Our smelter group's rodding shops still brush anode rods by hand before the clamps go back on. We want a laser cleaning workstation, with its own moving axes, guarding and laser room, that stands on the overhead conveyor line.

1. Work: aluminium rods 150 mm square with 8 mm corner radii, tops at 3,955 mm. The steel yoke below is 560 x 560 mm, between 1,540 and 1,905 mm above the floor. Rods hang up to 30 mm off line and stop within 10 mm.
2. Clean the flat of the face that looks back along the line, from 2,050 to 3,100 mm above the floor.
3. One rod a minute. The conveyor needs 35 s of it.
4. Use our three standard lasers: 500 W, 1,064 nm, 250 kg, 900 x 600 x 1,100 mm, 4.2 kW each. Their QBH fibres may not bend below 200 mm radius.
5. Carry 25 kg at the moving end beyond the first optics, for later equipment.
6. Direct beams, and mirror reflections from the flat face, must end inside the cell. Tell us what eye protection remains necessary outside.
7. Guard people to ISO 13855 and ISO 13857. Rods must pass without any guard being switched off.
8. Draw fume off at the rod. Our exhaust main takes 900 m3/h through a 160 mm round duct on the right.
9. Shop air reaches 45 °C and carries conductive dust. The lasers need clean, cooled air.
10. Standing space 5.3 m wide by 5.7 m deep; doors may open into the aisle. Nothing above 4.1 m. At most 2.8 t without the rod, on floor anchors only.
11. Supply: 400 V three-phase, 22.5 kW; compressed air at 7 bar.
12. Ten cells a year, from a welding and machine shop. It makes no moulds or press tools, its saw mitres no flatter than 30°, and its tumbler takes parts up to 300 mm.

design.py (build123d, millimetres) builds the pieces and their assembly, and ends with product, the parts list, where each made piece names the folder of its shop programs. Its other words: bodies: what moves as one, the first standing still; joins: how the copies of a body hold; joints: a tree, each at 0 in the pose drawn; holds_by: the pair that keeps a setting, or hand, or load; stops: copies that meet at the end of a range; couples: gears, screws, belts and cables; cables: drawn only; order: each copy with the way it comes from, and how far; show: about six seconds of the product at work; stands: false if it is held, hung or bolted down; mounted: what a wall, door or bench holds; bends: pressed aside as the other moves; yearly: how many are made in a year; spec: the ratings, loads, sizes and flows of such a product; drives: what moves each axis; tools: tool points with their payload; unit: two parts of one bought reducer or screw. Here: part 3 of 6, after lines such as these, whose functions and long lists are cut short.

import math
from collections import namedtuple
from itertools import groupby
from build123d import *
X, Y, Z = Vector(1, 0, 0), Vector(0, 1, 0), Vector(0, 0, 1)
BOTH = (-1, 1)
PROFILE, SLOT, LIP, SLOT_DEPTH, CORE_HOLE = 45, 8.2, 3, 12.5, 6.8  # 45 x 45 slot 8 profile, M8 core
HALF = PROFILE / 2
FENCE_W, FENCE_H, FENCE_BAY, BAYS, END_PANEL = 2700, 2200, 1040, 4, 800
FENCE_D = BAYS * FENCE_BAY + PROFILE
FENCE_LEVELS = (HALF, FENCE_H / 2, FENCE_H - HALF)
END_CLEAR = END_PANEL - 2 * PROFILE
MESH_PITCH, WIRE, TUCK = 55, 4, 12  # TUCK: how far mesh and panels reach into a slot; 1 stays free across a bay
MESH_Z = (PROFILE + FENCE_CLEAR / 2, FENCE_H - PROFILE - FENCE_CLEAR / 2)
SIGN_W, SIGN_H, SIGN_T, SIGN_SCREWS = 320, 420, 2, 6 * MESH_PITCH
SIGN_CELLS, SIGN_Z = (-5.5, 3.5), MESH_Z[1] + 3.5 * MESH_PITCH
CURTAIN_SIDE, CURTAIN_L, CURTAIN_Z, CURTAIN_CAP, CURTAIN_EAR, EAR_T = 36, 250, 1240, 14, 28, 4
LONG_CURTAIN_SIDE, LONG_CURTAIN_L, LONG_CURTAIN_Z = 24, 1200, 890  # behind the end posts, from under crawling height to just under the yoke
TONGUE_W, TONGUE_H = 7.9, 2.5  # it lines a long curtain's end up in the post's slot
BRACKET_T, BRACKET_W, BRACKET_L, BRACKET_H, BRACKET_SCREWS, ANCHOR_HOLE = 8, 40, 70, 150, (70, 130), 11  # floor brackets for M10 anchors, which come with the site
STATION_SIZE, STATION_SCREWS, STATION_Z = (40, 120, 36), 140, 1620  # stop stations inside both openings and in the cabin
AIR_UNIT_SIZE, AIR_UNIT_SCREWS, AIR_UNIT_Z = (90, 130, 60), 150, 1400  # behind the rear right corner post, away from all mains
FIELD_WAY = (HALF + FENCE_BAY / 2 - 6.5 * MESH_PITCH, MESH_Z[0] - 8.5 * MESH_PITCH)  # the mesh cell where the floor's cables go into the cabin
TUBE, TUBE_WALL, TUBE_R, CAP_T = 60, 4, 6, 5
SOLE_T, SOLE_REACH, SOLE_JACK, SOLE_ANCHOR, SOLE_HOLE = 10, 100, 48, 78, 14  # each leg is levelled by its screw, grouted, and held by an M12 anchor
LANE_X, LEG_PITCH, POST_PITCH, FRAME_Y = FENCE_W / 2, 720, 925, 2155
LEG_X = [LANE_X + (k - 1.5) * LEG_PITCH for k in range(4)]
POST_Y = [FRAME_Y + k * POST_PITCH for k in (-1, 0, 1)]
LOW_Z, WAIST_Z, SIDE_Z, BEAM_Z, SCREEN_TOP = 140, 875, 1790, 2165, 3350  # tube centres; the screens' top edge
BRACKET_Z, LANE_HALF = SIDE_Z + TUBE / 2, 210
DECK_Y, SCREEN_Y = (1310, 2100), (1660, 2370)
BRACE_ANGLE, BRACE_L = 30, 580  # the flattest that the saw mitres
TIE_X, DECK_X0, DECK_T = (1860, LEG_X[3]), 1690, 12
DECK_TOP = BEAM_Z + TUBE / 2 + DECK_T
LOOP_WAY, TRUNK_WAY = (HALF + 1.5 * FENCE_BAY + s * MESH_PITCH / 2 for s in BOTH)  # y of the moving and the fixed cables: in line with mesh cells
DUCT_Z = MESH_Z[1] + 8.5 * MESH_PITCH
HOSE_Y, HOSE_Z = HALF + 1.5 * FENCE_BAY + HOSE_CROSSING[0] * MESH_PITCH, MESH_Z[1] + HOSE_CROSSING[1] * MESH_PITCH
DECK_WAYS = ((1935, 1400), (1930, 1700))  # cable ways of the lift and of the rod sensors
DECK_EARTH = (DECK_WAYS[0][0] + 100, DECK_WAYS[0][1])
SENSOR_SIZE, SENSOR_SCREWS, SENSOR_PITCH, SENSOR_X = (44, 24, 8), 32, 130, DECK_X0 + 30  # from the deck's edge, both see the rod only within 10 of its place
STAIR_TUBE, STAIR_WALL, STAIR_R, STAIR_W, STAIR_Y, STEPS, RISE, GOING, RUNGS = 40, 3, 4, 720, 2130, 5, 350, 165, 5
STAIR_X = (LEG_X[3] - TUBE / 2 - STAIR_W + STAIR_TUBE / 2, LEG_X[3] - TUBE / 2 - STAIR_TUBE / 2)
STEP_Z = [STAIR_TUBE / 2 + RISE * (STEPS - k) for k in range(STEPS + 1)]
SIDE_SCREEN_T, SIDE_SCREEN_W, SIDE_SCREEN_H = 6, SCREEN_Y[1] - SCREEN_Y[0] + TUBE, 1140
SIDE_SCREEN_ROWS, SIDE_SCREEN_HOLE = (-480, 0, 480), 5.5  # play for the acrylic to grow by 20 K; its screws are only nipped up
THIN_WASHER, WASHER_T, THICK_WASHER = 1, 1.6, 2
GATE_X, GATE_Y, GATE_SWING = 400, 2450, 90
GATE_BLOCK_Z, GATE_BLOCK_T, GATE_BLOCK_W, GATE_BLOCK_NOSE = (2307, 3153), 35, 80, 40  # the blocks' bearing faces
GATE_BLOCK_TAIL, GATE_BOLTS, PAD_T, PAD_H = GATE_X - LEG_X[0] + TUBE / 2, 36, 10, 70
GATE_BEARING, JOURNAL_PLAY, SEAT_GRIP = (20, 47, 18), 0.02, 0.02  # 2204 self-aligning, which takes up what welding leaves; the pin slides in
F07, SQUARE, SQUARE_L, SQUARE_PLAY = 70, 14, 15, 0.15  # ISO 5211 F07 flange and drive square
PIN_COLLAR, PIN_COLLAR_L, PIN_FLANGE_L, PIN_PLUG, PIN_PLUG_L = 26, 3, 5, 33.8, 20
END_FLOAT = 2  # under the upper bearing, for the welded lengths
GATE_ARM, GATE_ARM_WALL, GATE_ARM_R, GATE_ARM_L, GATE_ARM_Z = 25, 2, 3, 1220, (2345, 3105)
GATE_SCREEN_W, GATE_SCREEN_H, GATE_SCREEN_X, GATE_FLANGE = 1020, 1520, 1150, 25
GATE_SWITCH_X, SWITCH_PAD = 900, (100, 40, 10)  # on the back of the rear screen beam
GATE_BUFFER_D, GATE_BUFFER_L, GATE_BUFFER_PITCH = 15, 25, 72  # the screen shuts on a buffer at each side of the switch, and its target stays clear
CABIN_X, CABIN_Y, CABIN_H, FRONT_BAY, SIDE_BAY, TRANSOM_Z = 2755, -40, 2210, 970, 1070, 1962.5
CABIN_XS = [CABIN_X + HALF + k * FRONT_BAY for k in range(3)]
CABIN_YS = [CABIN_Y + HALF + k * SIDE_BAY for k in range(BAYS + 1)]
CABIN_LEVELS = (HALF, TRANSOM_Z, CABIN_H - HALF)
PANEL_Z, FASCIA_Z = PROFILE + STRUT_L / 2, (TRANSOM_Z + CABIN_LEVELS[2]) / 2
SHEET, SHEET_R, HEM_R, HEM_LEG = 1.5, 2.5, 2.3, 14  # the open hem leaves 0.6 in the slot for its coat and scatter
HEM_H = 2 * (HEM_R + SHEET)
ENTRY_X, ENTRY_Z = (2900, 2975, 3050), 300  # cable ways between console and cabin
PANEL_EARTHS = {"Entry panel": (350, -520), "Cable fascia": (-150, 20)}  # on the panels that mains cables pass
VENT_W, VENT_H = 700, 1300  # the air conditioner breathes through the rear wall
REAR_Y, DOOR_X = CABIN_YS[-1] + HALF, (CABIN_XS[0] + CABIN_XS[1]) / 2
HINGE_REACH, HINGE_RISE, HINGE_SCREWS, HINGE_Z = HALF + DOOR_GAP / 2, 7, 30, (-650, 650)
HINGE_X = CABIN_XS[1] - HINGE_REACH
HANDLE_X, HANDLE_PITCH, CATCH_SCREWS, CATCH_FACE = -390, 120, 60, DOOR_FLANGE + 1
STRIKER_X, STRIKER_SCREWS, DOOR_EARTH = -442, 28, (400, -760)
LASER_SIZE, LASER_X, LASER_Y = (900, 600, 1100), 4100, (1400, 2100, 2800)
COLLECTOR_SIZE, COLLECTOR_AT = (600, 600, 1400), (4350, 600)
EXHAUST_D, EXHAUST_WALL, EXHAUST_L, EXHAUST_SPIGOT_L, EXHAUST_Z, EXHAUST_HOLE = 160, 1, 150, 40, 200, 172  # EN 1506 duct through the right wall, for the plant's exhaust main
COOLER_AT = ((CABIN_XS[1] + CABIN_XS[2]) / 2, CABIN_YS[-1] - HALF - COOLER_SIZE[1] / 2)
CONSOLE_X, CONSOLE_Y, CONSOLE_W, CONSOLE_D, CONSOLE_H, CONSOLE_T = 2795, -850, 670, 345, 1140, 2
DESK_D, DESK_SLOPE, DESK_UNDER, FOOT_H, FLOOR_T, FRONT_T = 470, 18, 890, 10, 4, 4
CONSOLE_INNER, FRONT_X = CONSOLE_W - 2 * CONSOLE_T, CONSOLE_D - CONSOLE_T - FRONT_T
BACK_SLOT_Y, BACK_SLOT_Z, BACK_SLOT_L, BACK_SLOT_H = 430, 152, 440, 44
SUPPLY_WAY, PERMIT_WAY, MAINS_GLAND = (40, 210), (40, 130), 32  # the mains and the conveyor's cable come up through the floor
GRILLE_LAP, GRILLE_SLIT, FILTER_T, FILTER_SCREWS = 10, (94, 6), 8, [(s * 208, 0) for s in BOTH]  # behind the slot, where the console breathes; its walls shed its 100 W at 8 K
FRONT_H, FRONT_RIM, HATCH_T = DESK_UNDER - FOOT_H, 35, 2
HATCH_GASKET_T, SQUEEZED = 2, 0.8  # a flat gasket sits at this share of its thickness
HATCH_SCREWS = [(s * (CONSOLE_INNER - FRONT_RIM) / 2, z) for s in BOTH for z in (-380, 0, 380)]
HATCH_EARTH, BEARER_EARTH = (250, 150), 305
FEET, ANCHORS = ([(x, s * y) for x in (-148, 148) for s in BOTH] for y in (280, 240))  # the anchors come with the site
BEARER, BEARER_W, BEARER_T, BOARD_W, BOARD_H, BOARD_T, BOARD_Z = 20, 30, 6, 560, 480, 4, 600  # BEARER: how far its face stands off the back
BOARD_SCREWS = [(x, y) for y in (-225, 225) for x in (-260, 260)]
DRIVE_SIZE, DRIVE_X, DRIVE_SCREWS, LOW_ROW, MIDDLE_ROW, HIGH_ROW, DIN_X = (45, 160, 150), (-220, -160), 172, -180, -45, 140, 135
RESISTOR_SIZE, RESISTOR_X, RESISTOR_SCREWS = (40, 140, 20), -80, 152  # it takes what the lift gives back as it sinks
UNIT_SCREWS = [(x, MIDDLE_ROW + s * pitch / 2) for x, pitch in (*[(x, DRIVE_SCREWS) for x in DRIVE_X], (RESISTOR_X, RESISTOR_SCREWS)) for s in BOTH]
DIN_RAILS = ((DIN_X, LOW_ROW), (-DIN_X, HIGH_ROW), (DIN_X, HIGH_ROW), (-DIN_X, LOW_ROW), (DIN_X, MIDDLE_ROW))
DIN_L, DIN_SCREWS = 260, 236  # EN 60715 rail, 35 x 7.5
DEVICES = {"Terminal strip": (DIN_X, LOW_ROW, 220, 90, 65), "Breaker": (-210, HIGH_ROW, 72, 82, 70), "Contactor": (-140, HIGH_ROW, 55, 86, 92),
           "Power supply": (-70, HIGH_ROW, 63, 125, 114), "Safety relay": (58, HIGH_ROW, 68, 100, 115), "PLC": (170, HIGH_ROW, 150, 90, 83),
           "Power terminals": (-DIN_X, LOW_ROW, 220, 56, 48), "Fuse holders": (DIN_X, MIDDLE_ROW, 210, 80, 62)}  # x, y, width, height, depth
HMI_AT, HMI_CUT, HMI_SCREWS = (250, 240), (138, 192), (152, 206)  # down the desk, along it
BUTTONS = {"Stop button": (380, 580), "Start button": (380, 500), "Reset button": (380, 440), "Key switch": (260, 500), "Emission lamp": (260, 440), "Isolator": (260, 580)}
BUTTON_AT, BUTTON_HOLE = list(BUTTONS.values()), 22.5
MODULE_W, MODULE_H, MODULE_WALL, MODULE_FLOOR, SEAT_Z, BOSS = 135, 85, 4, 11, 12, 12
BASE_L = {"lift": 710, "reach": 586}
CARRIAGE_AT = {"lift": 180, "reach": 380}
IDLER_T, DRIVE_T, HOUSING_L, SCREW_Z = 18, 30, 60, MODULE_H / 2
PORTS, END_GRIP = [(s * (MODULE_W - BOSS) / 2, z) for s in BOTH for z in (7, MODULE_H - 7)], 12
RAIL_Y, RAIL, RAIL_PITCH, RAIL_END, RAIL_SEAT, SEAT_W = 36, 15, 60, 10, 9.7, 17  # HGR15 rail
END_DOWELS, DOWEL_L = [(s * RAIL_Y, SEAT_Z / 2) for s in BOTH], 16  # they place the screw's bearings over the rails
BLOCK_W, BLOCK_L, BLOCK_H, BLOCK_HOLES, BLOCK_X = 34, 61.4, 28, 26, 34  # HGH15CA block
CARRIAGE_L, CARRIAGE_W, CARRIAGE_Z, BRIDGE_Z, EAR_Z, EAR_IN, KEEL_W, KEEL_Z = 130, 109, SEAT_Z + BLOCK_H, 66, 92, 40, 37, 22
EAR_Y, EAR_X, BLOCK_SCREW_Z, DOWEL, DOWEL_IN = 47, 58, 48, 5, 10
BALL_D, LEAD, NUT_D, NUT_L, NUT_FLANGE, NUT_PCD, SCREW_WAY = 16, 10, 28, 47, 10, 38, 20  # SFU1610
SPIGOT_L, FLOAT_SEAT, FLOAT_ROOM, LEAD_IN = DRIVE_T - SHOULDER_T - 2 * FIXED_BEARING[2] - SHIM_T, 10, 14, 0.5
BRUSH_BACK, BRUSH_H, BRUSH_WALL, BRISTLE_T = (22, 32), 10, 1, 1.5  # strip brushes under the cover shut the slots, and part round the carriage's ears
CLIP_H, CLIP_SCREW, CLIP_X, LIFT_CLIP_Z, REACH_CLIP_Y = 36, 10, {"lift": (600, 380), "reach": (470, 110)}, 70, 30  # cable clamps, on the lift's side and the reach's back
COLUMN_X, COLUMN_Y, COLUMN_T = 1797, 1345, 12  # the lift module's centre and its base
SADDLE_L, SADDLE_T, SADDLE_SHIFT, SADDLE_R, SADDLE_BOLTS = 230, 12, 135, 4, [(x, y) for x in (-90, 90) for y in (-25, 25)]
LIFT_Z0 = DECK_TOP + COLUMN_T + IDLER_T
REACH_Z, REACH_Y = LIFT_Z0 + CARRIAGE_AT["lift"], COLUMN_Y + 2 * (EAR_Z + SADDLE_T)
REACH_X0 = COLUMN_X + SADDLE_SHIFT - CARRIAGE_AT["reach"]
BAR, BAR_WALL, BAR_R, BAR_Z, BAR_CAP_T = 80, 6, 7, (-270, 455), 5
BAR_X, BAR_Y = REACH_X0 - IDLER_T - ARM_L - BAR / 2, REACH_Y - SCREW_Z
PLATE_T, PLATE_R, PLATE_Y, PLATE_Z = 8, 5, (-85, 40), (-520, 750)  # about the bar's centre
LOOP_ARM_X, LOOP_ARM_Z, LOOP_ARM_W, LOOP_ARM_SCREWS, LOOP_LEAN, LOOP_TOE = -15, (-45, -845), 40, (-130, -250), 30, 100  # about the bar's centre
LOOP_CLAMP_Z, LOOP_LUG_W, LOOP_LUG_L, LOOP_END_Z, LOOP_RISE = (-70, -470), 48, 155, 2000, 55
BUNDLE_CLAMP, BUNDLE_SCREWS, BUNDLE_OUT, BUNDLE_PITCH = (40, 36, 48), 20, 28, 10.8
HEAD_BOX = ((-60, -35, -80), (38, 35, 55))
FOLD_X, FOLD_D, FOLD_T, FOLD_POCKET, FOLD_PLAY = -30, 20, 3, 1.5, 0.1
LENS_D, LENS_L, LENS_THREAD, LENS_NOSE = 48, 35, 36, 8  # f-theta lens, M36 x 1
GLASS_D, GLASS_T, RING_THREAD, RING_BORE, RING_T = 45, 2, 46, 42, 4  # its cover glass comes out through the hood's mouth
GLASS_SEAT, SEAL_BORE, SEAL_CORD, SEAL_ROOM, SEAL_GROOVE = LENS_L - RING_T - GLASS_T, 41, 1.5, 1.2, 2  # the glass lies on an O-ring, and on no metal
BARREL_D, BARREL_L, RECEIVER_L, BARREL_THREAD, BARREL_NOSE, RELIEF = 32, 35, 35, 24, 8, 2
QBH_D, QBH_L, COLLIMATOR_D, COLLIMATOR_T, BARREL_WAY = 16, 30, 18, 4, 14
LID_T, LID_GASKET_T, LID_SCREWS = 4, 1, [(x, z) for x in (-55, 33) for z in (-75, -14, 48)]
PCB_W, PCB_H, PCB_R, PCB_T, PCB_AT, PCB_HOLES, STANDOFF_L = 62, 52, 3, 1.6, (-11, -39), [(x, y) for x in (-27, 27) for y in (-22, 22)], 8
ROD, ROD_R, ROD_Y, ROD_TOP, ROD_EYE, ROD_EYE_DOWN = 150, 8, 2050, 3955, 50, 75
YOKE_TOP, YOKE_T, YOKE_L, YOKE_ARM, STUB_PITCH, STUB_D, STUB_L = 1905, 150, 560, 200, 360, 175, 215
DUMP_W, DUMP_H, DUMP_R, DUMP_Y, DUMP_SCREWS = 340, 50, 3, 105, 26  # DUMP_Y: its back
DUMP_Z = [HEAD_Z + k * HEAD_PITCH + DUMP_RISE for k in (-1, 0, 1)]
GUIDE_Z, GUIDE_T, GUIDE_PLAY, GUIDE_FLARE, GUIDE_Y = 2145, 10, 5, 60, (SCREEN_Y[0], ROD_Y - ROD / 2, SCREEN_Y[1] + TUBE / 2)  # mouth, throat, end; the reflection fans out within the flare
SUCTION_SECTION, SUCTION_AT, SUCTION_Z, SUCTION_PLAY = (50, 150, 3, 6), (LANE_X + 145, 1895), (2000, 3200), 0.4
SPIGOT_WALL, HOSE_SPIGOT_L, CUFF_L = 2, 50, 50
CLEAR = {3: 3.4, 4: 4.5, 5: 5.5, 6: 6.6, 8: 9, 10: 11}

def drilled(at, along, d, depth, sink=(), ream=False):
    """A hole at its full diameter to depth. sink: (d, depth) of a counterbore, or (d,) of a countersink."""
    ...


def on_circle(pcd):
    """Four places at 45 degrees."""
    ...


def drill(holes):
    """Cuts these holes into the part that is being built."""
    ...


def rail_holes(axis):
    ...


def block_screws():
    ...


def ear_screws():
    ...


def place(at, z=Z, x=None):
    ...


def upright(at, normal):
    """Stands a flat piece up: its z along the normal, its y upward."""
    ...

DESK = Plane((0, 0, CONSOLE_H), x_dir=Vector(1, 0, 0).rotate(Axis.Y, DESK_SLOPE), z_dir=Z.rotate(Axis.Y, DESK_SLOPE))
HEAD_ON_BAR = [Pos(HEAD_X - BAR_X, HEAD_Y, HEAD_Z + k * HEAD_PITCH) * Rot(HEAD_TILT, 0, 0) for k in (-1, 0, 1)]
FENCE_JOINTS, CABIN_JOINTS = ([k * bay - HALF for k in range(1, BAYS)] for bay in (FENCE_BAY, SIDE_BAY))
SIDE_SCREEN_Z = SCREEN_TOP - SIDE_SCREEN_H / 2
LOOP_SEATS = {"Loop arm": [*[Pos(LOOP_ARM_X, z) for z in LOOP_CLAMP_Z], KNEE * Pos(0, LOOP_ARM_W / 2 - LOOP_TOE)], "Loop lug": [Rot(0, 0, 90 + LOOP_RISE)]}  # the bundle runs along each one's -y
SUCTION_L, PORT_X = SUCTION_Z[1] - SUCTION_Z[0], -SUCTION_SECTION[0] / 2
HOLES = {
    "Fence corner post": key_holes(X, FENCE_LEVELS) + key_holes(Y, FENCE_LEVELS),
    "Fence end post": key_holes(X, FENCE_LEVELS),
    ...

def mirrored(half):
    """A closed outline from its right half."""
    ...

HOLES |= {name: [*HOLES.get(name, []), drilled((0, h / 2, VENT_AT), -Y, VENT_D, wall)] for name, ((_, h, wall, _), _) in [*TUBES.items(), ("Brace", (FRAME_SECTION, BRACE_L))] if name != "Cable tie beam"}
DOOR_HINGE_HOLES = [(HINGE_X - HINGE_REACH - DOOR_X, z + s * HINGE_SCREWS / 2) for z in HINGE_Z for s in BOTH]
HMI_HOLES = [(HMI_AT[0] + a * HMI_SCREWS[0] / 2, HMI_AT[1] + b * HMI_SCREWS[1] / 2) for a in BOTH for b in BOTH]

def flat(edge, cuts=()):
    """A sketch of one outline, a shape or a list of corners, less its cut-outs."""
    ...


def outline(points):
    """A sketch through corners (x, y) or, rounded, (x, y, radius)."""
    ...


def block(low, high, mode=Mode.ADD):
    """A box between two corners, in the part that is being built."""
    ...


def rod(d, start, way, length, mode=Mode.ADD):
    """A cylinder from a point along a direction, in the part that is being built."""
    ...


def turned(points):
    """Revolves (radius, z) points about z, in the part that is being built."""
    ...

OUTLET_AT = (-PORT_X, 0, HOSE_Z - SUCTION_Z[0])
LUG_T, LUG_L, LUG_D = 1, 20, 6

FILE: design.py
def make_field_lens():
    """It screws into the housing; its front cell takes seal, cover glass and ring."""
    nose, cell, groove = LENS_THREAD / 2, RING_THREAD / 2, (SEAL_BORE + SEAL_CORD - SEAL_GROOVE) / 2
    floor, land = GLASS_SEAT - SEAL_ROOM, GLASS_SEAT - 0.3
    with BuildPart() as part:
        turned([(0, -5), (nose - 3, -5), (nose - 3, -LENS_NOSE), (nose, -LENS_NOSE), (nose, 0), (LENS_D / 2, 0), (LENS_D / 2, LENS_L), (cell, LENS_L), (cell, land),
                (groove + SEAL_GROOVE, land), (groove + SEAL_GROOVE, floor), (groove, floor), (groove, land), (groove - 0.7, land), (groove - 0.7, floor), (0, floor)])
    return part.part


PLUG_L, BAYONET_Z, BAYONET_PIN, BAYONET_D, BAYONET_TURN = 30, 8, 3, 21, 60


def make_fibre_plug():
    with BuildPart() as part:
        turned([(0, -PLUG_L), (8, -PLUG_L), (13, 6 - PLUG_L), (13, 0), (QBH_D / 2 - 0.02, 0), (QBH_D / 2 - 0.02, QBH_L - 1), (0, QBH_L - 1)])
        rod(BAYONET_PIN, (0.5 - BAYONET_D / 2, 0, BAYONET_Z), X, BAYONET_D - 1)
    return part.part


def make_fibre_receiver():
    """A QBH bayonet, its mouth at z = 0. Locked, it clamps the plug and bridges the plug's two interlock rings."""
    r, bore, nose, low, high = BARREL_D / 2, QBH_D / 2, BARREL_THREAD / 2, BAYONET_Z - BAYONET_PIN / 2, BAYONET_Z + BAYONET_PIN / 2 + 0.2
    with BuildPart() as part:
        turned([(bore + LEAD_IN, 0), (r - 1, 0), (r, 1), (r, 15), (r - 1, 16), (r, 17), (r, RECEIVER_L), (nose, RECEIVER_L), (nose, RECEIVER_L + BARREL_NOSE),
                (BARREL_WAY / 2, RECEIVER_L + BARREL_NOSE), (BARREL_WAY / 2, QBH_L), (bore, QBH_L), (bore, high), (BAYONET_D / 2, high), (BAYONET_D / 2, low), (bore, low), (bore, LEAD_IN)])
        with Locations(Rot(0, 0, BAYONET_TURN)):
            block((-BAYONET_D / 2, -BAYONET_PIN / 2 - 0.2, 0), (BAYONET_D / 2, BAYONET_PIN / 2 + 0.2, high), Mode.SUBTRACT)
    return part.part


def make_air_fitting():
    with BuildPart() as part:
        turned([(2, -5.5), (4, -5.5), (4, 0), (6, 0), (6, 18), (3.05, 18), (3.05, 4), (2, 4)])
    return part.part


# ================================================================ bought units of gate, fence, cabin and console
ACTUATOR_SIZE, VALVE_OUT, PLUG_OUT = (170, 78, 100), 30, 15
ABSORBER_D, ABSORBER_OUT, ABSORBER_Y = 20, 45, 22  # a shock absorber for each end of the swing

def make_actuator():
    """Its flange at z = 0, its solenoid valve toward y. Its shut stop is set 1.2 degrees on, so that it takes up the square's play and holds the screen on its buffers."""
    l, w, h = ACTUATOR_SIZE
    with BuildPart() as part:
        block((-l / 2, -w / 2, -h), (l / 2, w / 2, 0))
        chamfer(part.edges().filter_by(Axis.X), 8)
        block((-45, w / 2, -70), (45, w / 2 + VALVE_OUT, -35))
        rod(16, (-45, (w + VALVE_OUT) / 2, -45), -X, PLUG_OUT)
        for s in BOTH:
            rod(ABSORBER_D, (l / 2, s * ABSORBER_Y, -h / 2), X, ABSORBER_OUT)
        rod(26.06, (0, 0, 0), -Z, h, Mode.SUBTRACT)
        rod(37, (0, 0, -34.9), -Z, 30.2, Mode.SUBTRACT)
        for x, y in on_circle(F07):
            rod(8, (x, y, 0), -Z, 16, Mode.SUBTRACT)
    return part.part


def make_actuator_pinion():
    with BuildPart() as part:
        rod(26, (0, 0, -0.5), -Z, ACTUATOR_SIZE[2] - 0.5)
        rod(36, (0, 0, -35), -Z, 30)
        block((-SQUARE / 2, -SQUARE / 2, -SQUARE_L - 2), (SQUARE / 2, SQUARE / 2, 0), Mode.SUBTRACT)
    return part.part


def make_light_curtain(side, length):
    with BuildPart() as part:
        extrude(Plane.XZ * flat((0, side / 2, side, side, 6)), length / 2, both=True)
    return part.part


def make_curtain_end(side, length, tongue=False):
    with BuildPart() as part:
        extrude(Plane.XZ.offset(-length / 2) * flat((0, side / 2, side, side, 6)), CURTAIN_CAP, dir=Y)
        extrude(flat((0, length / 2 + 24, 22, 32, 4), [(0, length / 2 + CURTAIN_EAR, CLEAR[5])]), EAR_T, dir=Z)
        if tongue:
            block((-TONGUE_W / 2, length / 2, -TONGUE_H), (TONGUE_W / 2, length / 2 + CURTAIN_CAP, 0))
            chamfer(part.edges().group_by(Axis.Z)[0], LEAD_IN)
    return part.part


def make_hinge_leaf(side):
    """The pin stands along z; the fixed leaf (side 1) has the outer knuckles and the pin."""
    with BuildPart() as part:
        block((min(0, 38 * side), -HINGE_RISE, -30), (max(0, 38 * side), EAR_T - HINGE_RISE, 30))
        for start, length in ((-10.1, 20.2),) if side > 0 else ((-30, 20), (10, 20)):
            rod(2 * HINGE_RISE + 1, (0, 0, start), Z, length, Mode.SUBTRACT)
        for start, length in ((-30, 19.9), (10.1, 19.9)) if side > 0 else ((-10, 20),):
            rod(12, (0, 0, start), Z, length)
        rod(6 if side > 0 else 6.08, (0, 0, -30), Z, 60, Mode.ADD if side > 0 else Mode.SUBTRACT)
        for s in BOTH:
            rod(CLEAR[5], (side * HINGE_REACH, 0, s * HINGE_SCREWS / 2), -Y, HINGE_RISE, Mode.SUBTRACT)
    return part.part


HANDLE_H = 40


def make_handle():
    with BuildPart() as part:
        extrude(Plane.YZ * flat((0, 0, HANDLE_PITCH + 16, 2 * HANDLE_H, 16), [(0, 0, HANDLE_PITCH - 16, 2 * HANDLE_H - 20, 8)]), 8, both=True)
        split(bisect_by=Plane.XY)
        for s in BOTH:
            rod(6, (0, s * HANDLE_PITCH / 2, 0), Z, 14, Mode.SUBTRACT)
    return part.part


CATCH_H = 22


def make_door_switch():
    with BuildPart() as part:
        block((CATCH_FACE - HALF, -40, 0), (15, 40, EAR_T))
        block((CATCH_FACE - HALF, -22, 0), (15, 22, CATCH_H))
        for s in BOTH:
            rod(CLEAR[5], (0, s * CATCH_SCREWS / 2, 0), Z, EAR_T, Mode.SUBTRACT)
    return part.part


def make_door_striker():
    with BuildPart() as part:
        block((-10, -22, 0), (10, 22, CATCH_FACE - SHEET))
        for s in BOTH:
            rod(4, (0, s * STRIKER_SCREWS / 2, 0), Z, 11, Mode.SUBTRACT)
    return part.part


def make_floor_unit(size, louvres=0, collar=0, spigot=0):
    """A cabinet on four feet, with louvres toward -x; toward x, a collar goes through the cabin's wall, or a spigot takes the exhaust duct."""
    l, w, h = size
    with BuildPart() as part:
        extrude(Pos(0, 0, 60) * flat((0, 0, l, w, 25)), h - 60, dir=Z)
        with GridLocations(l - 120, w - 120, 2, 2):
            Cylinder(35, 60, align=(Align.CENTER, Align.CENTER, Align.MIN))
        if louvres:
            with Locations(*[(-l / 2, 0, 200 + 40 * k) for k in range(louvres)]):
                Box(16, w - 160, 18, mode=Mode.SUBTRACT)
        if spigot:
            rod(EXHAUST_D, (l / 2, 0, EXHAUST_Z), X, spigot)
            chamfer(part.edges().group_by(Axis.X)[-1], 2 * LEAD_IN)
            rod(EXHAUST_D - 2 * SPIGOT_WALL, (l / 2 + spigot, 0, EXHAUST_Z), -X, 2 * spigot, Mode.SUBTRACT)
        if collar:
            extrude(Plane.YZ.offset(l / 2) * flat((0, PANEL_Z, VENT_W - 6, VENT_H - 6, 10)), collar, dir=X)
            with Locations(*[(l / 2 + collar, 0, PANEL_Z + 50 * k) for k in range(-12, 13)]):
                Box(16, VENT_W - 60, 30, mode=Mode.SUBTRACT)
    return part.part


def make_flanged_unit(size, screws, knobs=()):
    """A unit with a back flange for two M4 screws; knobs (y, diameter, height) stand on its face."""
    w, h, d = size
    with BuildPart() as part:
        extrude(flat((0, 0, w, screws + 12, 2), [(0, s * screws / 2, CLEAR[4]) for s in BOTH]), 4, dir=Z)
        extrude(flat((0, 0, w, h, 2)), d, dir=Z)
        for y, across, height in knobs:
            rod(across, (0, y, d), Z, height)
    return part.part


DIN_LINE = [(13.5, 0), (13.5, 6.5), (17.5, 6.5), (17.5, 7.5), (12.5, 7.5), (12.5, 1)]


def make_din_rail():
    with BuildPart() as part:
        extrude(Plane.YZ * outline(mirrored(DIN_LINE)), DIN_L / 2, both=True)
        drill([drilled((s * DIN_SCREWS / 2, 0, 1), -Z, CLEAR[4], 1) for s in BOTH])
    return part.part


def make_device(name):
    """A unit whose foot clips over the rail's lips."""
    _, _, w, h, d = DEVICES[name]
    with BuildPart() as part:
        block((-w / 2, -h / 2, 4), (w / 2, h / 2, d - 12))
        block((-w / 2, -h / 4, d - 12), (w / 2, h / 4, d))
        extrude(Plane.YZ * outline(mirrored([(17.6, 0), (17.6, 4), (16.9, 6.5), (17.5, 6.5), (17.5, 7.5)])), w, both=True, mode=Mode.SUBTRACT)
        for y in (-20.5, -17.5, 16, 19):
            block((-w / 2, y, 7.5 if abs(y + 0.75) < 18 else 0), (w / 2, y + 1.5, 26), Mode.SUBTRACT)
    return part.part


def make_touch_panel():
    with BuildPart() as part:
        extrude(flat((0, 0, HMI_SCREWS[0] + 12, HMI_SCREWS[1] + 12, 5), [(a * HMI_SCREWS[0] / 2, b * HMI_SCREWS[1] / 2, CLEAR[4]) for a in BOTH for b in BOTH]), 4, dir=Z)
        extrude(flat((0, 0, HMI_CUT[0] - 2, HMI_CUT[1] - 2, 3)), 34, dir=-Z)
    return part.part


def make_button(d, height):
    """A 22 mm operator with its contact block."""
    with BuildPart() as part:
        turned([(0, -50), (10, -50), (10, -16), (11, -16), (11, 0), (14.5, 0), (14.5, height / 2), (d / 2, height / 2 + 1), (d / 2, height - 3), (d / 2 - 3, height), (0, height)])
    return part.part


ISOLATOR_W, ISOLATOR_H, ISOLATOR_DEPTH = 60, 64, 72


def make_isolator_switch():
    """It clips onto its operator from behind the desk."""
    with BuildPart() as part:
        block((-ISOLATOR_H / 2, -ISOLATOR_W / 2, -ISOLATOR_DEPTH), (ISOLATOR_H / 2, ISOLATOR_W / 2, -17))
        rod(20.04, (0, 0, 0), -Z, 50, Mode.SUBTRACT)
    return part.part


# ================================================================ the work
def make_rod_stem():
    with BuildPart() as part:
        block((-ROD / 2, -ROD / 2, 0), (ROD / 2, ROD / 2, ROD_TOP - YOKE_TOP))
        chamfer(part.edges().group_by(Axis.Z)[-1], 20)
        extrude(flat((0, 0, ROD, ROD, ROD_R)), ROD_TOP - YOKE_TOP, dir=Z, mode=Mode.INTERSECT)
        rod(ROD_EYE, (0, -ROD / 2, ROD_TOP - YOKE_TOP - ROD_EYE_DOWN), Y, ROD, Mode.SUBTRACT)
    return part.part


def make_rod_yoke():
    with BuildPart() as part:
        with BuildSketch():
            Rectangle(STUB_PITCH, YOKE_ARM)
            with GridLocations(STUB_PITCH, 0, 2, 1):
                RectangleRounded(YOKE_ARM, YOKE_L, 20)
        extrude(amount=-YOKE_T)
        with Locations((0, 0, -YOKE_T)):
            with GridLocations(STUB_PITCH, STUB_PITCH, 2, 2):
                Cylinder(STUB_D / 2, STUB_L, align=(Align.CENTER, Align.CENTER, Align.MAX))
    return part.part


# ================================================================ where the copies stand
def driven(at, way):
    """A screw whose head bears at this point and whose shank points this way."""
    return place(at, -way)


def within(frames, places):
    return [frame * at for frame in frames for at in places]


LIFT = place((COLUMN_X, COLUMN_Y, LIFT_Z0), Y, Z)
REACH = place((REACH_X0, REACH_Y, REACH_Z), -Y, X)
MODULES = {"lift": LIFT, "reach": REACH}
STARTS = list(MODULES.values())
ENDS = [frame * Pos(BASE_L[axis], 0, 0) for axis, frame in MODULES.items()]
CARRIAGES = [frame * Pos(CARRIAGE_AT[axis], 0, 0) for axis, frame in MODULES.items()]
SADDLES = [place((COLUMN_X, COLUMN_Y + EAR_Z, REACH_Z), Y, X), place((COLUMN_X, REACH_Y - EAR_Z, REACH_Z), -Y, X)]
SERVOS = [end * place((DRIVE_T + HOUSING_L, 0, SCREW_Z), X, side * Y) for end, side in zip(ENDS, BOTH)]
HOUSINGS = within(ENDS, [place((DRIVE_T, 0, SCREW_Z), X, Y)])
COLUMN = Pos(COLUMN_X, COLUMN_Y, DECK_TOP)
BAR_AT = Pos(BAR_X, BAR_Y, REACH_Z)
PLATE_AT = BAR_AT * upright((-BAR / 2 - PLATE_T, 0, 0), X)
DUMPS = [BAR_AT * upright((-(BAR + PLATE_T) / 2, DUMP_Y, z), Y) for z in DUMP_Z]
LOOP_ENDS = {"Loop arm": BAR_AT * upright((0, BAR / 2 + PLATE_T, 0), -Y), "Loop lug": upright((TIE_X[1], LOOP_WAY - BUNDLE_OUT, LOOP_END_Z), -Y)}
LOOP_CLAMPS = [frame * at * Rot(180, 0, 0) for name, frame in LOOP_ENDS.items() for at in LOOP_SEATS[name]]
SUCTION = Pos(*SUCTION_AT, SUCTION_Z[0])
OUTLET = SUCTION * place(OUTLET_AT, X)
EXHAUST = Pos(*COLLECTOR_AT, 0) * place((COLLECTOR_SIZE[0] / 2, 0, EXHAUST_Z), X)
SENSORS = [Pos(SENSOR_X, ROD_Y + s * SENSOR_PITCH / 2, DECK_TOP) for s in BOTH]
GATE_SWITCH = upright((GATE_SWITCH_X, SCREEN_Y[1] + TUBE / 2 + SWITCH_PAD[2], BEAM_Z), Y)
GATE_STRIKER = place((GATE_SWITCH_X, GATE_Y - GATE_ARM / 2 - SHEET, BEAM_Z), -Y, Z)
HEADS = [BAR_AT * head for head in HEAD_ON_BAR]
LID_SEAT = upright((0, HEAD_BOX[0][1], 0), -Y)
LID = LID_SEAT * Pos(0, 0, SQUEEZED * LID_GASKET_T)
PCB = LID * Pos(*PCB_AT, LID_T - STANDOFF_L) * Rot(0, 180, 0)
BARREL = Pos(FOLD_X, 0, HEAD_BOX[0][2])
RECEIVER = BARREL * Pos(0, 0, -BARREL_L - RECEIVER_L)
FRONT = place((0, HEAD_BOX[1][1], 0), Y, X)
GATE_BLOCKS = [Pos(GATE_X, GATE_Y, GATE_BLOCK_Z[0]), Pos(GATE_X, GATE_Y, GATE_BLOCK_Z[1]) * Rot(180, 0, 0)]
GATE_BOLT_Z = (GATE_BLOCK_Z[0] - GATE_BLOCK_T / 2, GATE_BLOCK_Z[1] + GATE_BLOCK_T / 2)
ACTUATOR = Pos(GATE_X, GATE_Y, GATE_BLOCK_Z[0] - GATE_BLOCK_T)
CONSOLE = Pos(CONSOLE_X, CONSOLE_Y, 0)
CONSOLE_FLOOR = CONSOLE * Pos((FRONT_X + CONSOLE_T) / 2, CONSOLE_W / 2, FOOT_H)
CONSOLE_FRONT = CONSOLE * upright((FRONT_X, CONSOLE_W / 2, FOOT_H + FRONT_H / 2), X)
GRILLE = CONSOLE * upright((CONSOLE_T, BACK_SLOT_Y, BACK_SLOT_Z), X)
BOARD = CONSOLE * upright((CONSOLE_T + BEARER, CONSOLE_W / 2, BOARD_Z), X)
ON_BOARD, ON_DESK = BOARD * Pos(0, 0, BOARD_T), CONSOLE * DESK.location
DOOR = upright((DOOR_X, REAR_Y, PANEL_Z), -Y)
HINGES = [Pos(HINGE_X, REAR_Y + HINGE_RISE, PANEL_Z + z) for z in HINGE_Z]
CATCH = place((CABIN_XS[0] + HALF, CABIN_YS[-1], PANEL_Z), X, -Y)

SIDE_X, INWARD = (HALF, FENCE_W - HALF), (X, -X)  # left, right
END_Y, BACKWARD = (HALF, FENCE_D - HALF), (Y, -Y)  # front, rear
FENCE_CORNERS = [(Vector(x, y, 0), a, b) for x, a in zip(SIDE_X, INWARD) for y, b in zip(END_Y, BACKWARD)]
END_POSTS = [at + a * (END_PANEL - PROFILE) for at, a, _ in FENCE_CORNERS]
FENCE_POST_Y = [PROFILE + y for y in FENCE_JOINTS]
BAY_Y = [HALF + (k + 0.5) * FENCE_BAY for k in range(BAYS)]
SIGNS = [*[upright((HALF, BAY_Y[0] + cell * MESH_PITCH, SIGN_Z), X) for cell in SIGN_CELLS],  # two on the left side, and one at each side of the front opening
         *[upright(at + a * (HALF + END_CLEAR / 2 + MESH_PITCH / 2) + Z * SIGN_Z, b) for at, a, b in FENCE_CORNERS[::2]]]
CURTAINS = [upright(at - b * HALF + Z * CURTAIN_Z, -b) for at, (_, _, b) in zip(END_POSTS, FENCE_CORNERS)]
LONG_CURTAINS = [upright(at + b * HALF + Z * LONG_CURTAIN_Z, b) for at, (_, _, b) in zip(END_POSTS, FENCE_CORNERS)]
WALL_X, WALL_Y = (CABIN_XS[0], CABIN_XS[2]), (CABIN_YS[0], CABIN_YS[-1])
CABIN_CORNERS = [(Vector(x, y, 0), a, b) for y, b in zip(WALL_Y, BACKWARD) for x, a in zip(WALL_X, INWARD)]
SIDE_BAY_Y = [y + SIDE_BAY / 2 for y in CABIN_YS[:-1]]
FRAME_X = (LEG_X[0], LEG_X[3])
SOLES = [*[place((x, y, 0), Z, -a) for x, a in zip(FRAME_X, INWARD) for y in POST_Y], *[place((x, y, 0), Z, Y) for y in POST_Y[::2] for x in LEG_X[1:3]]]
FLOOR_BRACKETS = [upright(Vector(at) + way * HALF, way) for at, way in (  # the fence's end posts and sides, and the cabin's sides
    *[(at, b) for at, (_, _, b) in zip(END_POSTS, FENCE_CORNERS)],
    *[((x, y, 0), a) for xs, ys in ((SIDE_X, FENCE_POST_Y), (WALL_X, CABIN_YS[1:-1])) for x, a in zip(xs, INWARD) for y in ys])]
STATIONS = [upright(Vector(at) + way * HALF + Z * STATION_Z, way) for at, way in (*zip(END_POSTS[2:], BACKWARD), ((CABIN_XS[1], WALL_Y[1], 0), -Y))]
AIR_UNIT = upright((SIDE_X[1], FENCE_D, AIR_UNIT_Z), Y)
POST_FIXINGS = [unit * Pos(0, s * pitch / 2) for unit, pitch in (*[(at, STATION_SCREWS) for at in STATIONS], (AIR_UNIT, AIR_UNIT_SCREWS)) for s in BOTH]
CLIPS = [*[LIFT * place((x, MODULE_W / 2, LIFT_CLIP_Z), Y, -Z) for x in CLIP_X["lift"]], *[REACH * place((x, REACH_CLIP_Y, 0), -Z, -Y) for x in CLIP_X["reach"]]]
HATCH = CONSOLE_FRONT * Pos(0, 0, FRONT_T + SQUEEZED * HATCH_GASKET_T)
BRACE_Z = BEAM_Z - TUBE / 2 - BRACE_L * math.sin(math.radians(BRACE_ANGLE))
GRIP = HALF - LIP  # from a profile's axis to the underside of its lips


def corner_post(at, a, b):
    return place(at, Z, a if a.cross(b).Z > 0 else b)


def in_slots(at, inward):
    return upright(Vector(at) - inward * (HEM_H / 2), inward)


def brace(x, y, way):
    slope = math.radians(BRACE_ANGLE)
    return place(Vector(x, y, BRACE_Z) + way * (TUBE / 2), way * math.cos(slope) + Z * math.sin(slope), Z * math.cos(slope) - way * math.sin(slope))


SIDE_PANELS = [in_slots((x, y, PANEL_Z), a) for x, a in zip(WALL_X, INWARD) for y in SIDE_BAY_Y]
SIDE_FASCIAS = [in_slots((x, y, FASCIA_Z), a) for x, a in zip(WALL_X, INWARD) for y in SIDE_BAY_Y]
FRONT_PANELS = [in_slots((x + FRONT_BAY / 2, WALL_Y[0], PANEL_Z), Y) for x in CABIN_XS[:2]]
SIDE_MESHES, CUT_MESH = [upright((x, y, z), a) for x, a in zip(SIDE_X, INWARD) for z in MESH_Z for y in BAY_Y], 3 * BAYS + 1  # the hose passes the right side's second upper mesh
END_MESHES = [upright(at + a * (HALF + END_CLEAR / 2) + Z * z, b) for at, a, b in FENCE_CORNERS for z in MESH_Z]
CLOSED_BAYS, CLOSED_END = (2, 3, 5, 6, 7), 3  # closed panels stand here instead of mesh: on the left side and the rear left end, within 850 of the gate
EARTHS = {  # the lugs, on bare metal: four on slot nuts, three in tapped holes, four on bolts
    **{name: place(END_POSTS[k] + Vector(0, HALF, BRACKET_H + 80), Y, -Z) for name, k in (("left fence", 0), ("right fence", 2))},
    **{name: place((CABIN_XS[1], WALL_Y[1] - HALF, z), -Y, -Z) for name, z in (("cabin", 130), ("to the door", 330))},
    "frame": place((*DECK_EARTH, DECK_TOP), Z, -X),
    **{name: CONSOLE * place((CONSOLE_T + BEARER, CONSOLE_W / 2 + BEARER_EARTH, BOARD_Z + z), X, -Z) for name, (_, z) in zip(("console", "to the hatch"), BOARD_SCREWS[::2])},
    **{name.lower(): panel * place((*at, SHEET), Z, -Y) for (name, at), panel in zip(PANEL_EARTHS.items(), (FRONT_PANELS[0], SIDE_FASCIAS[1]))},
    "hatch": HATCH * place((*HATCH_EARTH, 0), -Z, -Y), "door": DOOR * place((*DOOR_EARTH, SHEET), Z, -Y)}
LUGS = list(EARTHS.values())

AT = {
    # frame
    "Frame post": [Pos(x, y, SOLE_T) for x in FRAME_X for y in POST_Y],
    "Frame leg": [Pos(x, y, SOLE_T) for y in POST_Y[::2] for x in LEG_X[1:3]],
    "Foot plate": SOLES, "Levelling screw": within(SOLES, [Pos(SOLE_JACK, 0, 2 * SOLE_T)]),
    "Top rail": [place((x, POST_Y[0] - TUBE / 2 + CAP_T, SIDE_Z), Y, X) for x in FRAME_X],
    "Front rail": [place((LEG_X[0] + TUBE / 2, POST_Y[0], WAIST_Z), X, -Y)],
    "Rear rail": [place((LEG_X[0] + TUBE / 2, POST_Y[2], WAIST_Z), X, -Y)],
    "Low rail": [place((x + TUBE / 2, y, LOW_Z), X, -Y) for y in POST_Y[::2] for x in LEG_X[:3]],
    "Side rail": [place((x, y + TUBE / 2, z), Y, X) for x in FRAME_X for y in POST_Y[:2] for z in (LOW_Z, WAIST_Z)],
    "Deck post": [Pos(LEG_X[3], y, BRACKET_Z) for y in DECK_Y],
    "Deck beam": [place((LANE_X + LANE_HALF + CAP_T, y, BEAM_Z), X, -Y) for y in DECK_Y],
    "Deck tie": [place((TIE_X[0], DECK_Y[0] + TUBE / 2, BEAM_Z), Y, X)],
    "Cable tie beam": [place((TIE_X[1], DECK_Y[0] + TUBE / 2, BEAM_Z), Y, X)],
    "Screen post": [Pos(LEG_X[0], y, BRACKET_Z) for y in SCREEN_Y],
    "Screen beam": [place((LEG_X[0] + TUBE / 2, y, BEAM_Z), X, -Y) for y in SCREEN_Y],
    "Screen tie": [place((x, SCREEN_Y[0] + TUBE / 2, BEAM_Z), Y, X) for x in (LEG_X[0], LEG_X[1])],
    "Brace": [*[brace(LEG_X[3], y, -X) for y in DECK_Y], *[brace(LEG_X[0], y, X) for y in SCREEN_Y]],
    "Deck": [Pos(DECK_X0, DECK_Y[0] - TUBE / 2, DECK_TOP - DECK_T)],
    "Gate pad": [upright((LEG_X[0], SCREEN_Y[1] + TUBE / 2, z), Y) for z in GATE_BOLT_Z],
    "Stair post": [Pos(x, STAIR_Y, 0) for x in STAIR_X],
    "Stair riser": [Pos(x, STAIR_Y + k * GOING, STEP_Z[k] - STAIR_TUBE / 2) for x in STAIR_X for k in range(1, STEPS + 1)],
    "Stair going": [place((x, STAIR_Y + k * GOING + STAIR_TUBE / 2, STEP_Z[k]), Y, X) for x in STAIR_X for k in range(STEPS)],
    "Stair runner": [place((x, STAIR_Y + STAIR_TUBE / 2, STEP_Z[-1]), Y, X) for x in STAIR_X],
    "Stair rung": [place((STAIR_X[0] + STAIR_TUBE / 2, y, z), X, -Y) for y, z in (
        *[(STAIR_Y, STEP_Z[-1] + k * STEPS * RISE / (RUNGS - 1)) for k in range(RUNGS)],
        *[(STAIR_Y + k * GOING, STEP_Z[level]) for k in range(1, STEPS + 1) for level in (k - 1, k)])],
    "Rod sensor": SENSORS, "Sensor screw": within([*SENSORS, GATE_SWITCH], [Pos(s * SENSOR_SCREWS / 2, 0, SENSOR_SIZE[2]) for s in BOTH]),
    # rod guides and extraction
    "Left rod guide": [Pos(0, 0, GUIDE_Z)], "Right rod guide": [Pos(0, 0, GUIDE_Z)],
    "Suction duct": [SUCTION], "Duct cap": [SUCTION * Pos(0, 0, z) for z in (-SUCTION_SECTION[2], SUCTION_L)],
    "Hose spigot": [OUTLET], "Hose cuff": [OUTLET * Pos(0, 0, HOSE_SPIGOT_L - CUFF_L / 2)], "Hose grommet": [place((WALL_X[0] - HEM_H / 2, HOSE_Y, HOSE_Z), -X)],
    # cable ways and earth points
    "Tie grommet": [place((TIE_X[1] - TUBE / 2, TRUNK_WAY, BEAM_Z), -X)], "Deck grommet": [Pos(x, y, DECK_TOP) for x, y in DECK_WAYS],
    "Wall grommet": [*[place((WALL_X[0] - HEM_H / 2, y, z), -X) for y, z in ((LOOP_WAY, DUCT_Z), (TRUNK_WAY, DUCT_Z), FIELD_WAY)], *[place((x, WALL_Y[0] - HEM_H / 2, ENTRY_Z), -Y) for x in ENTRY_X]],
    "Cheek grommet": [place((x, CONSOLE_Y + CONSOLE_W, ENTRY_Z), Y) for x in ENTRY_X],
    "Conveyor gland": [CONSOLE_FLOOR * Pos(*PERMIT_WAY, FLOOR_T)], "Mains gland": [CONSOLE_FLOOR * Pos(*SUPPLY_WAY, FLOOR_T)],
    "Cable clamp": CLIPS, "Cable clamp screw": within(CLIPS, [Pos(CLIP_SCREW, 0, CLIP_H)]),
    **{name: [frame] for name, frame in LOOP_ENDS.items()}, "Loop arm screw": [LOOP_ENDS["Loop arm"] * driven((LOOP_ARM_X, z, 0), Z) for z in LOOP_ARM_SCREWS],
    "Fibre clamp": LOOP_CLAMPS, "Fibre clamp screw": within(LOOP_CLAMPS, [driven((0, s * BUNDLE_SCREWS / 2, -PLATE_T), Z) for s in BOTH]),
    "Earth lug": LUGS, "Earth screw": within(LUGS[:-4], [Pos(0, 0, LUG_T)]), "Earth slot nut": within(LUGS[:4], [Pos(0, 0, -LIP) * Rot(0, 0, 90)]),
    "Earth bolt": [lug * driven((0, 0, -t), Z) for lug, t in zip(LUGS[-4:], (SHEET, SHEET, HATCH_T, SHEET))], "Earth nut": within(LUGS[-4:], [Pos(0, 0, LUG_T)]),
    # screens and gate
    "Side screen": [upright((LEG_X[0] + TUBE / 2, sum(SCREEN_Y) / 2, SIDE_SCREEN_Z), X)],
    "Screen washer": [place((LEG_X[0] + TUBE / 2 + SIDE_SCREEN_T, y, SIDE_SCREEN_Z + z), X) for y in SCREEN_Y for z in SIDE_SCREEN_ROWS],
    "Screen screw": [driven((LEG_X[0] + TUBE / 2 + SIDE_SCREEN_T + THIN_WASHER, y, SIDE_SCREEN_Z + z), -X) for y in SCREEN_Y for z in SIDE_SCREEN_ROWS],
    "Gate block": GATE_BLOCKS, "Gate pin": [GATE_BLOCKS[0], GATE_BLOCKS[1] * Pos(0, 0, END_FLOAT)],
    "Gate bearing outer": within(GATE_BLOCKS, [Pos(0, 0, -GATE_BEARING[2])]), "Gate bearing inner": within(GATE_BLOCKS, [Pos(0, 0, -GATE_BEARING[2])]),
    "Gate washer": [place((LEG_X[0] + s * GATE_BOLTS / 2, GATE_Y + GATE_BLOCK_W / 2, z), Y) for z in GATE_BOLT_Z for s in BOTH],
    "Gate bolt": [driven((LEG_X[0] + s * GATE_BOLTS / 2, GATE_Y + GATE_BLOCK_W / 2 + WASHER_T, z), -Y) for z in GATE_BOLT_Z for s in BOTH],
    "Gate stile": [Pos(GATE_X, GATE_Y, GATE_BLOCK_Z[0] + PIN_COLLAR_L + PIN_FLANGE_L)],
    "Gate arm": [place((GATE_X + STAIR_TUBE / 2, GATE_Y, z), X, -Y) for z in GATE_ARM_Z],
    "Gate screen": [upright((GATE_SCREEN_X, GATE_Y - GATE_ARM / 2 - SHEET, SCREEN_TOP - GATE_SCREEN_H / 2), Y)],
    "Gate actuator": [ACTUATOR], "Actuator pinion": [ACTUATOR],
    "Switch pad": [GATE_SWITCH * Pos(0, 0, -SWITCH_PAD[2])], "Gate switch": [GATE_SWITCH],
    **{name: [GATE_SWITCH * Pos(s * GATE_BUFFER_PITCH / 2, 0, z) for s in BOTH] for name, z in (("Buffer washer", 0), ("Gate buffer", THIN_WASHER))},
    "Gate striker": [GATE_STRIKER], "Gate striker screw": [GATE_STRIKER * driven((0, s * STRIKER_SCREWS / 2, -SHEET), Z) for s in BOTH],
    "Actuator screw": within(GATE_BLOCKS[:1], [driven((x, y, -9), -Z) for x, y in on_circle(F07)]),
    # fence
    "Fence corner post": [corner_post(*corner) for corner in FENCE_CORNERS],
    "Fence end post": [place(at, Z, -a) for at, (_, a, _) in zip(END_POSTS, FENCE_CORNERS)],
    "Fence long rail": [place((x, PROFILE, z), Y, way) for x in SIDE_X for z, way in zip(FENCE_LEVELS, (Z, Z, -Z))],
    "Fence short rail": [place(at + a * HALF + Z * z, a, Z) for at, a, _ in FENCE_CORNERS for z in FENCE_LEVELS],

    "Fence half post": [Pos(x, y, z + HALF) for x in SIDE_X for z in FENCE_LEVELS[:2] for y in FENCE_POST_Y],
    "Fence stud": [Pos(x, y, FENCE_H / 2 + 45) for x in SIDE_X for y in FENCE_POST_Y],
    "Fence post screw": [driven(Vector(x, y, z) + way * GRIP, way) for x in SIDE_X for z, way in zip(FENCE_LEVELS[::2], (Z, -Z)) for y in FENCE_POST_Y],
    "Fence side screw": [driven(at + b * GRIP + Z * z, b) for at, _, b in FENCE_CORNERS for z in FENCE_LEVELS],
    "Fence corner screw": [driven(at + a * GRIP + Z * z, a) for at, a, _ in FENCE_CORNERS for z in FENCE_LEVELS],
    "Fence end screw": [driven(at - a * GRIP + Z * z, -a) for at, (_, a, _) in zip(END_POSTS, FENCE_CORNERS) for z in FENCE_LEVELS],
    "Side mesh": [at for k, at in enumerate(SIDE_MESHES) if k not in (*CLOSED_BAYS, CUT_MESH)], "Hose mesh": [SIDE_MESHES[CUT_MESH]],
    "End mesh": END_MESHES[:CLOSED_END] + END_MESHES[CLOSED_END + 1:],
    "Fence panel": [SIDE_MESHES[k] * Pos(0, 0, -HEM_H / 2) for k in CLOSED_BAYS], "Fence end panel": [END_MESHES[CLOSED_END] * Pos(0, 0, -HEM_H / 2)],
    "Warning plate": within(SIGNS, [Pos(0, 0, -WIRE - SIGN_T)]), "Sign strip": within(SIGNS, [Pos(0, 0, WIRE)]),
    "Sign spacer": within(SIGNS, [Pos(0, s * SIGN_SCREWS / 2, -WIRE) for s in BOTH]),
    "Sign screw": within(SIGNS, [driven((0, s * SIGN_SCREWS / 2, -WIRE - SIGN_T), Z) for s in BOTH]),
    "Floor bracket": FLOOR_BRACKETS, "Bracket nut": within(FLOOR_BRACKETS, [Pos(0, y, -LIP) for y in BRACKET_SCREWS]),
    "Bracket screw": within(FLOOR_BRACKETS, [Pos(0, y, BRACKET_T) for y in BRACKET_SCREWS]),
    "Fence post cap": [Pos(at + Z * FENCE_H) for (corner, _, _), end in zip(FENCE_CORNERS, END_POSTS) for at in (corner, end)],
    "Stop station": STATIONS, "Air unit": [AIR_UNIT], "Post unit nut": within(POST_FIXINGS, [Pos(0, 0, -LIP)]), "Post unit screw": within(POST_FIXINGS, [Pos(0, 0, EAR_T)]),
    "Light curtain": CURTAINS, "Curtain end": within(CURTAINS, [Rot(0, 0, 0), Rot(0, 0, 180)]),
    "Curtain nut": within(CURTAINS, [Pos(0, s * (CURTAIN_L / 2 + CURTAIN_EAR), -LIP) for s in BOTH]),
    "Curtain screw": within(CURTAINS, [Pos(0, s * (CURTAIN_L / 2 + CURTAIN_EAR), EAR_T) for s in BOTH]),
    "Long light curtain": LONG_CURTAINS, "Long curtain end": within(LONG_CURTAINS, [Rot(0, 0, 0), Rot(0, 0, 180)]),
    "Long curtain nut": within(LONG_CURTAINS, [Pos(0, s * (LONG_CURTAIN_L / 2 + CURTAIN_EAR), -LIP) for s in BOTH]),
    "Long curtain screw": within(LONG_CURTAINS, [Pos(0, s * (LONG_CURTAIN_L / 2 + CURTAIN_EAR), EAR_T) for s in BOTH]),
    # cabin
    "Cabin corner post": [corner_post(*corner) for corner in CABIN_CORNERS], "Cabin post cap": [Pos(at + Z * CABIN_H) for at, _, _ in CABIN_CORNERS],
    "Cabin side rail": [place((x, WALL_Y[0] + HALF, z), Y, Z) for x in WALL_X for z in CABIN_LEVELS[:2]],
    "Cabin eaves rail": [place(Vector(x, y, CABIN_LEVELS[2]) + b * HALF, b, -Z) for x, y, b in zip(WALL_X, WALL_Y[::-1], BACKWARD[::-1])],
    "Cabin end rail": [place((WALL_X[0] + HALF, y, z), X, way) for y in WALL_Y for z, way in zip(CABIN_LEVELS, (Z, -Z))],
    "Cabin strut": [*[Pos(x, y, PROFILE) for x in WALL_X for y in CABIN_YS[1:-1]], *[Pos(CABIN_XS[1], y, PROFILE) for y in WALL_Y],
                    *[place((WALL_X[0] + HALF, y, CABIN_LEVELS[2]), X, Y) for y in CABIN_YS]],
    "Fascia post": [Pos(x, y, TRANSOM_Z + HALF) for x in WALL_X for y in CABIN_YS[1:-1]],
    "Cabin stud": [Pos(x, y, TRANSOM_Z + 45) for x in WALL_X for y in CABIN_YS[1:-1]],
    "Cabin post screw": [driven(Vector(x, y, z) + way * GRIP, way) for x in WALL_X for z, way in zip(CABIN_LEVELS[::2], (Z, -Z)) for y in CABIN_YS[1:-1]],
    "Mullion screw": [driven(Vector(CABIN_XS[1], y, z) + way * GRIP, way) for y in WALL_Y for z, way in zip(CABIN_LEVELS, (Z, -Z))],
    "Cabin corner screw": [driven(at + a * GRIP + Z * z, a) for at, a, _ in CABIN_CORNERS for z in CABIN_LEVELS],
    "Cabin side screw": [driven(at + b * GRIP + Z * z, b) for at, _, b in CABIN_CORNERS for z in CABIN_LEVELS],
    "Roof screw": [driven(Vector(x, y, CABIN_LEVELS[2]) + a * GRIP, a) for x, a in zip(WALL_X, INWARD) for y in CABIN_YS[1:-1]],
    "Duct panel": SIDE_PANELS[:1], "Side panel": SIDE_PANELS[1:BAYS] + SIDE_PANELS[BAYS + 1:], "Exhaust panel": [SIDE_PANELS[BAYS]], "Entry panel": FRONT_PANELS[:1], "Front panel": FRONT_PANELS[1:],
    "Vent panel": [in_slots((CABIN_XS[1] + FRONT_BAY / 2, WALL_Y[1], PANEL_Z), -Y)],
    "Side fascia": SIDE_FASCIAS[:1] + SIDE_FASCIAS[2:], "Cable fascia": SIDE_FASCIAS[1:2],
    "End fascia": [in_slots((CABIN_XS[1], y, FASCIA_Z), b) for y, b in zip(WALL_Y, BACKWARD)],
    "Roof panel": [place((CABIN_XS[1], y, CABIN_LEVELS[2] + HEM_H / 2), -Z, X) for y in SIDE_BAY_Y],
    "Window": within([*SIDE_PANELS, *FRONT_PANELS, DOOR], [Pos(0, 0, SHEET)]),
    "Door": [DOOR], "Hinge frame leaf": HINGES, "Hinge door leaf": HINGES,
    "Hinge slot nut": within(HINGES, [upright((HINGE_REACH, -HINGE_RISE - LIP, s * HINGE_SCREWS / 2), Y) for s in BOTH]),
    "Hinge screw": within(HINGES, [driven((HINGE_REACH, EAR_T - HINGE_RISE, s * HINGE_SCREWS / 2), -Y) for s in BOTH]),
    "Door screw": [DOOR * driven((x, y, -EAR_T), Z) for x, y in DOOR_HINGE_HOLES], "Door nut": [DOOR * Pos(x, y, SHEET) for x, y in DOOR_HINGE_HOLES],
    "Handle": [DOOR * place((HANDLE_X, 0, 0), -Z, X)], "Handle screw": [DOOR * Pos(HANDLE_X, s * HANDLE_PITCH / 2, SHEET) for s in BOTH],
    "Door striker": [DOOR * Pos(STRIKER_X, 0, SHEET)], "Striker screw": [DOOR * driven((STRIKER_X, s * STRIKER_SCREWS / 2, 0), Z) for s in BOTH],
    "Door switch": [CATCH], "Catch nut": [CATCH * Pos(0, s * CATCH_SCREWS / 2, -LIP) for s in BOTH], "Catch screw": [CATCH * Pos(0, s * CATCH_SCREWS / 2, EAR_T) for s in BOTH],
    "Laser unit": [Pos(LASER_X, y, 0) for y in LASER_Y], "Dust collector": [Pos(*COLLECTOR_AT, 0)], "Air conditioner": [Pos(*COOLER_AT, 0) * Rot(0, 0, 90)],
    "Exhaust duct": [EXHAUST], "Exhaust grommet": [place((WALL_X[1] + HEM_H / 2, COLLECTOR_AT[1], EXHAUST_Z), X)],
    # console
    "Console shell": [CONSOLE], "Near cheek": [CONSOLE * upright((0, CONSOLE_T, 0), -Y)], "Far cheek": [CONSOLE * upright((0, CONSOLE_W, 0), -Y)],
    "Console floor": [CONSOLE_FLOOR], "Console foot": [CONSOLE_FLOOR * place((x, y, 0), -Z) for x, y in FEET], "Foot nut": [CONSOLE_FLOOR * Pos(x, y, FLOOR_T) for x, y in FEET],
    "Console front": [CONSOLE_FRONT], "Console hatch": [HATCH], "Hatch gasket": [CONSOLE_FRONT * Pos(0, 0, FRONT_T)], "Hatch screw": [HATCH * Pos(x, y, HATCH_T) for x, y in HATCH_SCREWS],
    "Console bearer": [CONSOLE * place((CONSOLE_T + BEARER - BEARER_T / 2, CONSOLE_T, BOARD_Z + y), Y, X) for _, y in BOARD_SCREWS[::2]],
    "Slot grille": [GRILLE], "Filter mat": [GRILLE * Pos(0, 0, CONSOLE_T)],
    "Filter screw": [GRILLE * driven((x, y, 0), Z) for x, y in FILTER_SCREWS], "Filter nut": [GRILLE * Pos(x, y, CONSOLE_T + FILTER_T) for x, y in FILTER_SCREWS],
    "Mounting plate": [BOARD], "Plate screw": [ON_BOARD * Pos(x, y) for x, y in BOARD_SCREWS],
    "Servo drive": [ON_BOARD * Pos(x, MIDDLE_ROW) for x in DRIVE_X], "Braking resistor": [ON_BOARD * Pos(RESISTOR_X, MIDDLE_ROW)],
    "Unit screw": [BOARD * Pos(h.at + Z * 4) for h in HOLES["Mounting plate"][:len(UNIT_SCREWS)]],
    "DIN rail": [ON_BOARD * Pos(x, y) for x, y in DIN_RAILS], "DIN rail screw": [BOARD * Pos(h.at + Z) for h in HOLES["Mounting plate"][len(UNIT_SCREWS):]],
    **{name: [ON_BOARD * Pos(x, y)] for name, (x, y, *_) in DEVICES.items()},
    "Touch panel": [ON_DESK * Pos(*HMI_AT)], "Touch panel screw": [ON_DESK * Pos(x, y, 4) for x, y in HMI_HOLES], "Touch panel nut": [ON_DESK * place((x, y, -CONSOLE_T), -Z) for x, y in HMI_HOLES],
    **{name: [ON_DESK * Pos(*at)] for name, at in BUTTONS.items()},
    "Button nut": [ON_DESK * Pos(*at, -CONSOLE_T - 6) for at in BUTTON_AT], "Isolator switch": [ON_DESK * Pos(*BUTTON_AT[-1])],
    # the two modules: the lift's copies come first, then the reach's
    **{f"{axis.title()} {piece}": [frame * at for at in places] for axis, frame in MODULES.items() for piece, places in {
        "base": [Pos()], "cover": [Pos(0, 0, MODULE_H)], "ball screw": [Pos(0, 0, SCREW_Z)], "ball nut": [Pos(CARRIAGE_AT[axis] + CARRIAGE_L / 2, 0, SCREW_Z)],
        "brush": [Pos(0, 0, MODULE_H - BRUSH_H / 2) * Rot(turn, 0, 0) for turn in (0, 180)],
        "rail": [Pos(0, s * RAIL_Y, SEAT_Z) for s in BOTH], "rail screw": [Pos(x, s * RAIL_Y, SEAT_Z + RAIL_SEAT) for s in BOTH for x in rail_holes(axis)]}.items()},
    "Carriage": CARRIAGES,
    "Guide block": within(CARRIAGES, [place((a * BLOCK_X, s * RAIL_Y, SEAT_Z), Z, a * X) for a in BOTH for s in BOTH]),
    "Block screw": within(CARRIAGES, [Pos(x, y, BLOCK_SCREW_Z) for x, y in block_screws()]),
    "Nut screw": within(CARRIAGES, [driven((CARRIAGE_L / 2 + NUT_FLANGE, y, SCREW_Z + z), -X) for y, z in on_circle(NUT_PCD)]),
    "Dowel": within(CARRIAGES, [Pos(0, -EAR_Y, EAR_Z - DOWEL_IN)]),
    "Diamond pin": [at for start, end, carriage in zip(STARTS, ENDS, CARRIAGES) for at in (
        start * place((0, *END_DOWELS[1]), -X, Z), end * place((0, *END_DOWELS[1]), X, Z), carriage * Pos(0, EAR_Y, EAR_Z))],
    "Ear screw": within(CARRIAGES, [Pos(x, y, EAR_Z + SADDLE_T - 6.5) for x, y in ear_screws()]),
    "Idler block": STARTS, "Idler screw": within(STARTS, [driven((-END_GRIP, y, z), X) for y, z in PORTS]),
    "End dowel": [frame * place((x - DOWEL_L / 2, *END_DOWELS[0]), X) for axis, frame in MODULES.items() for x in (0, BASE_L[axis])],
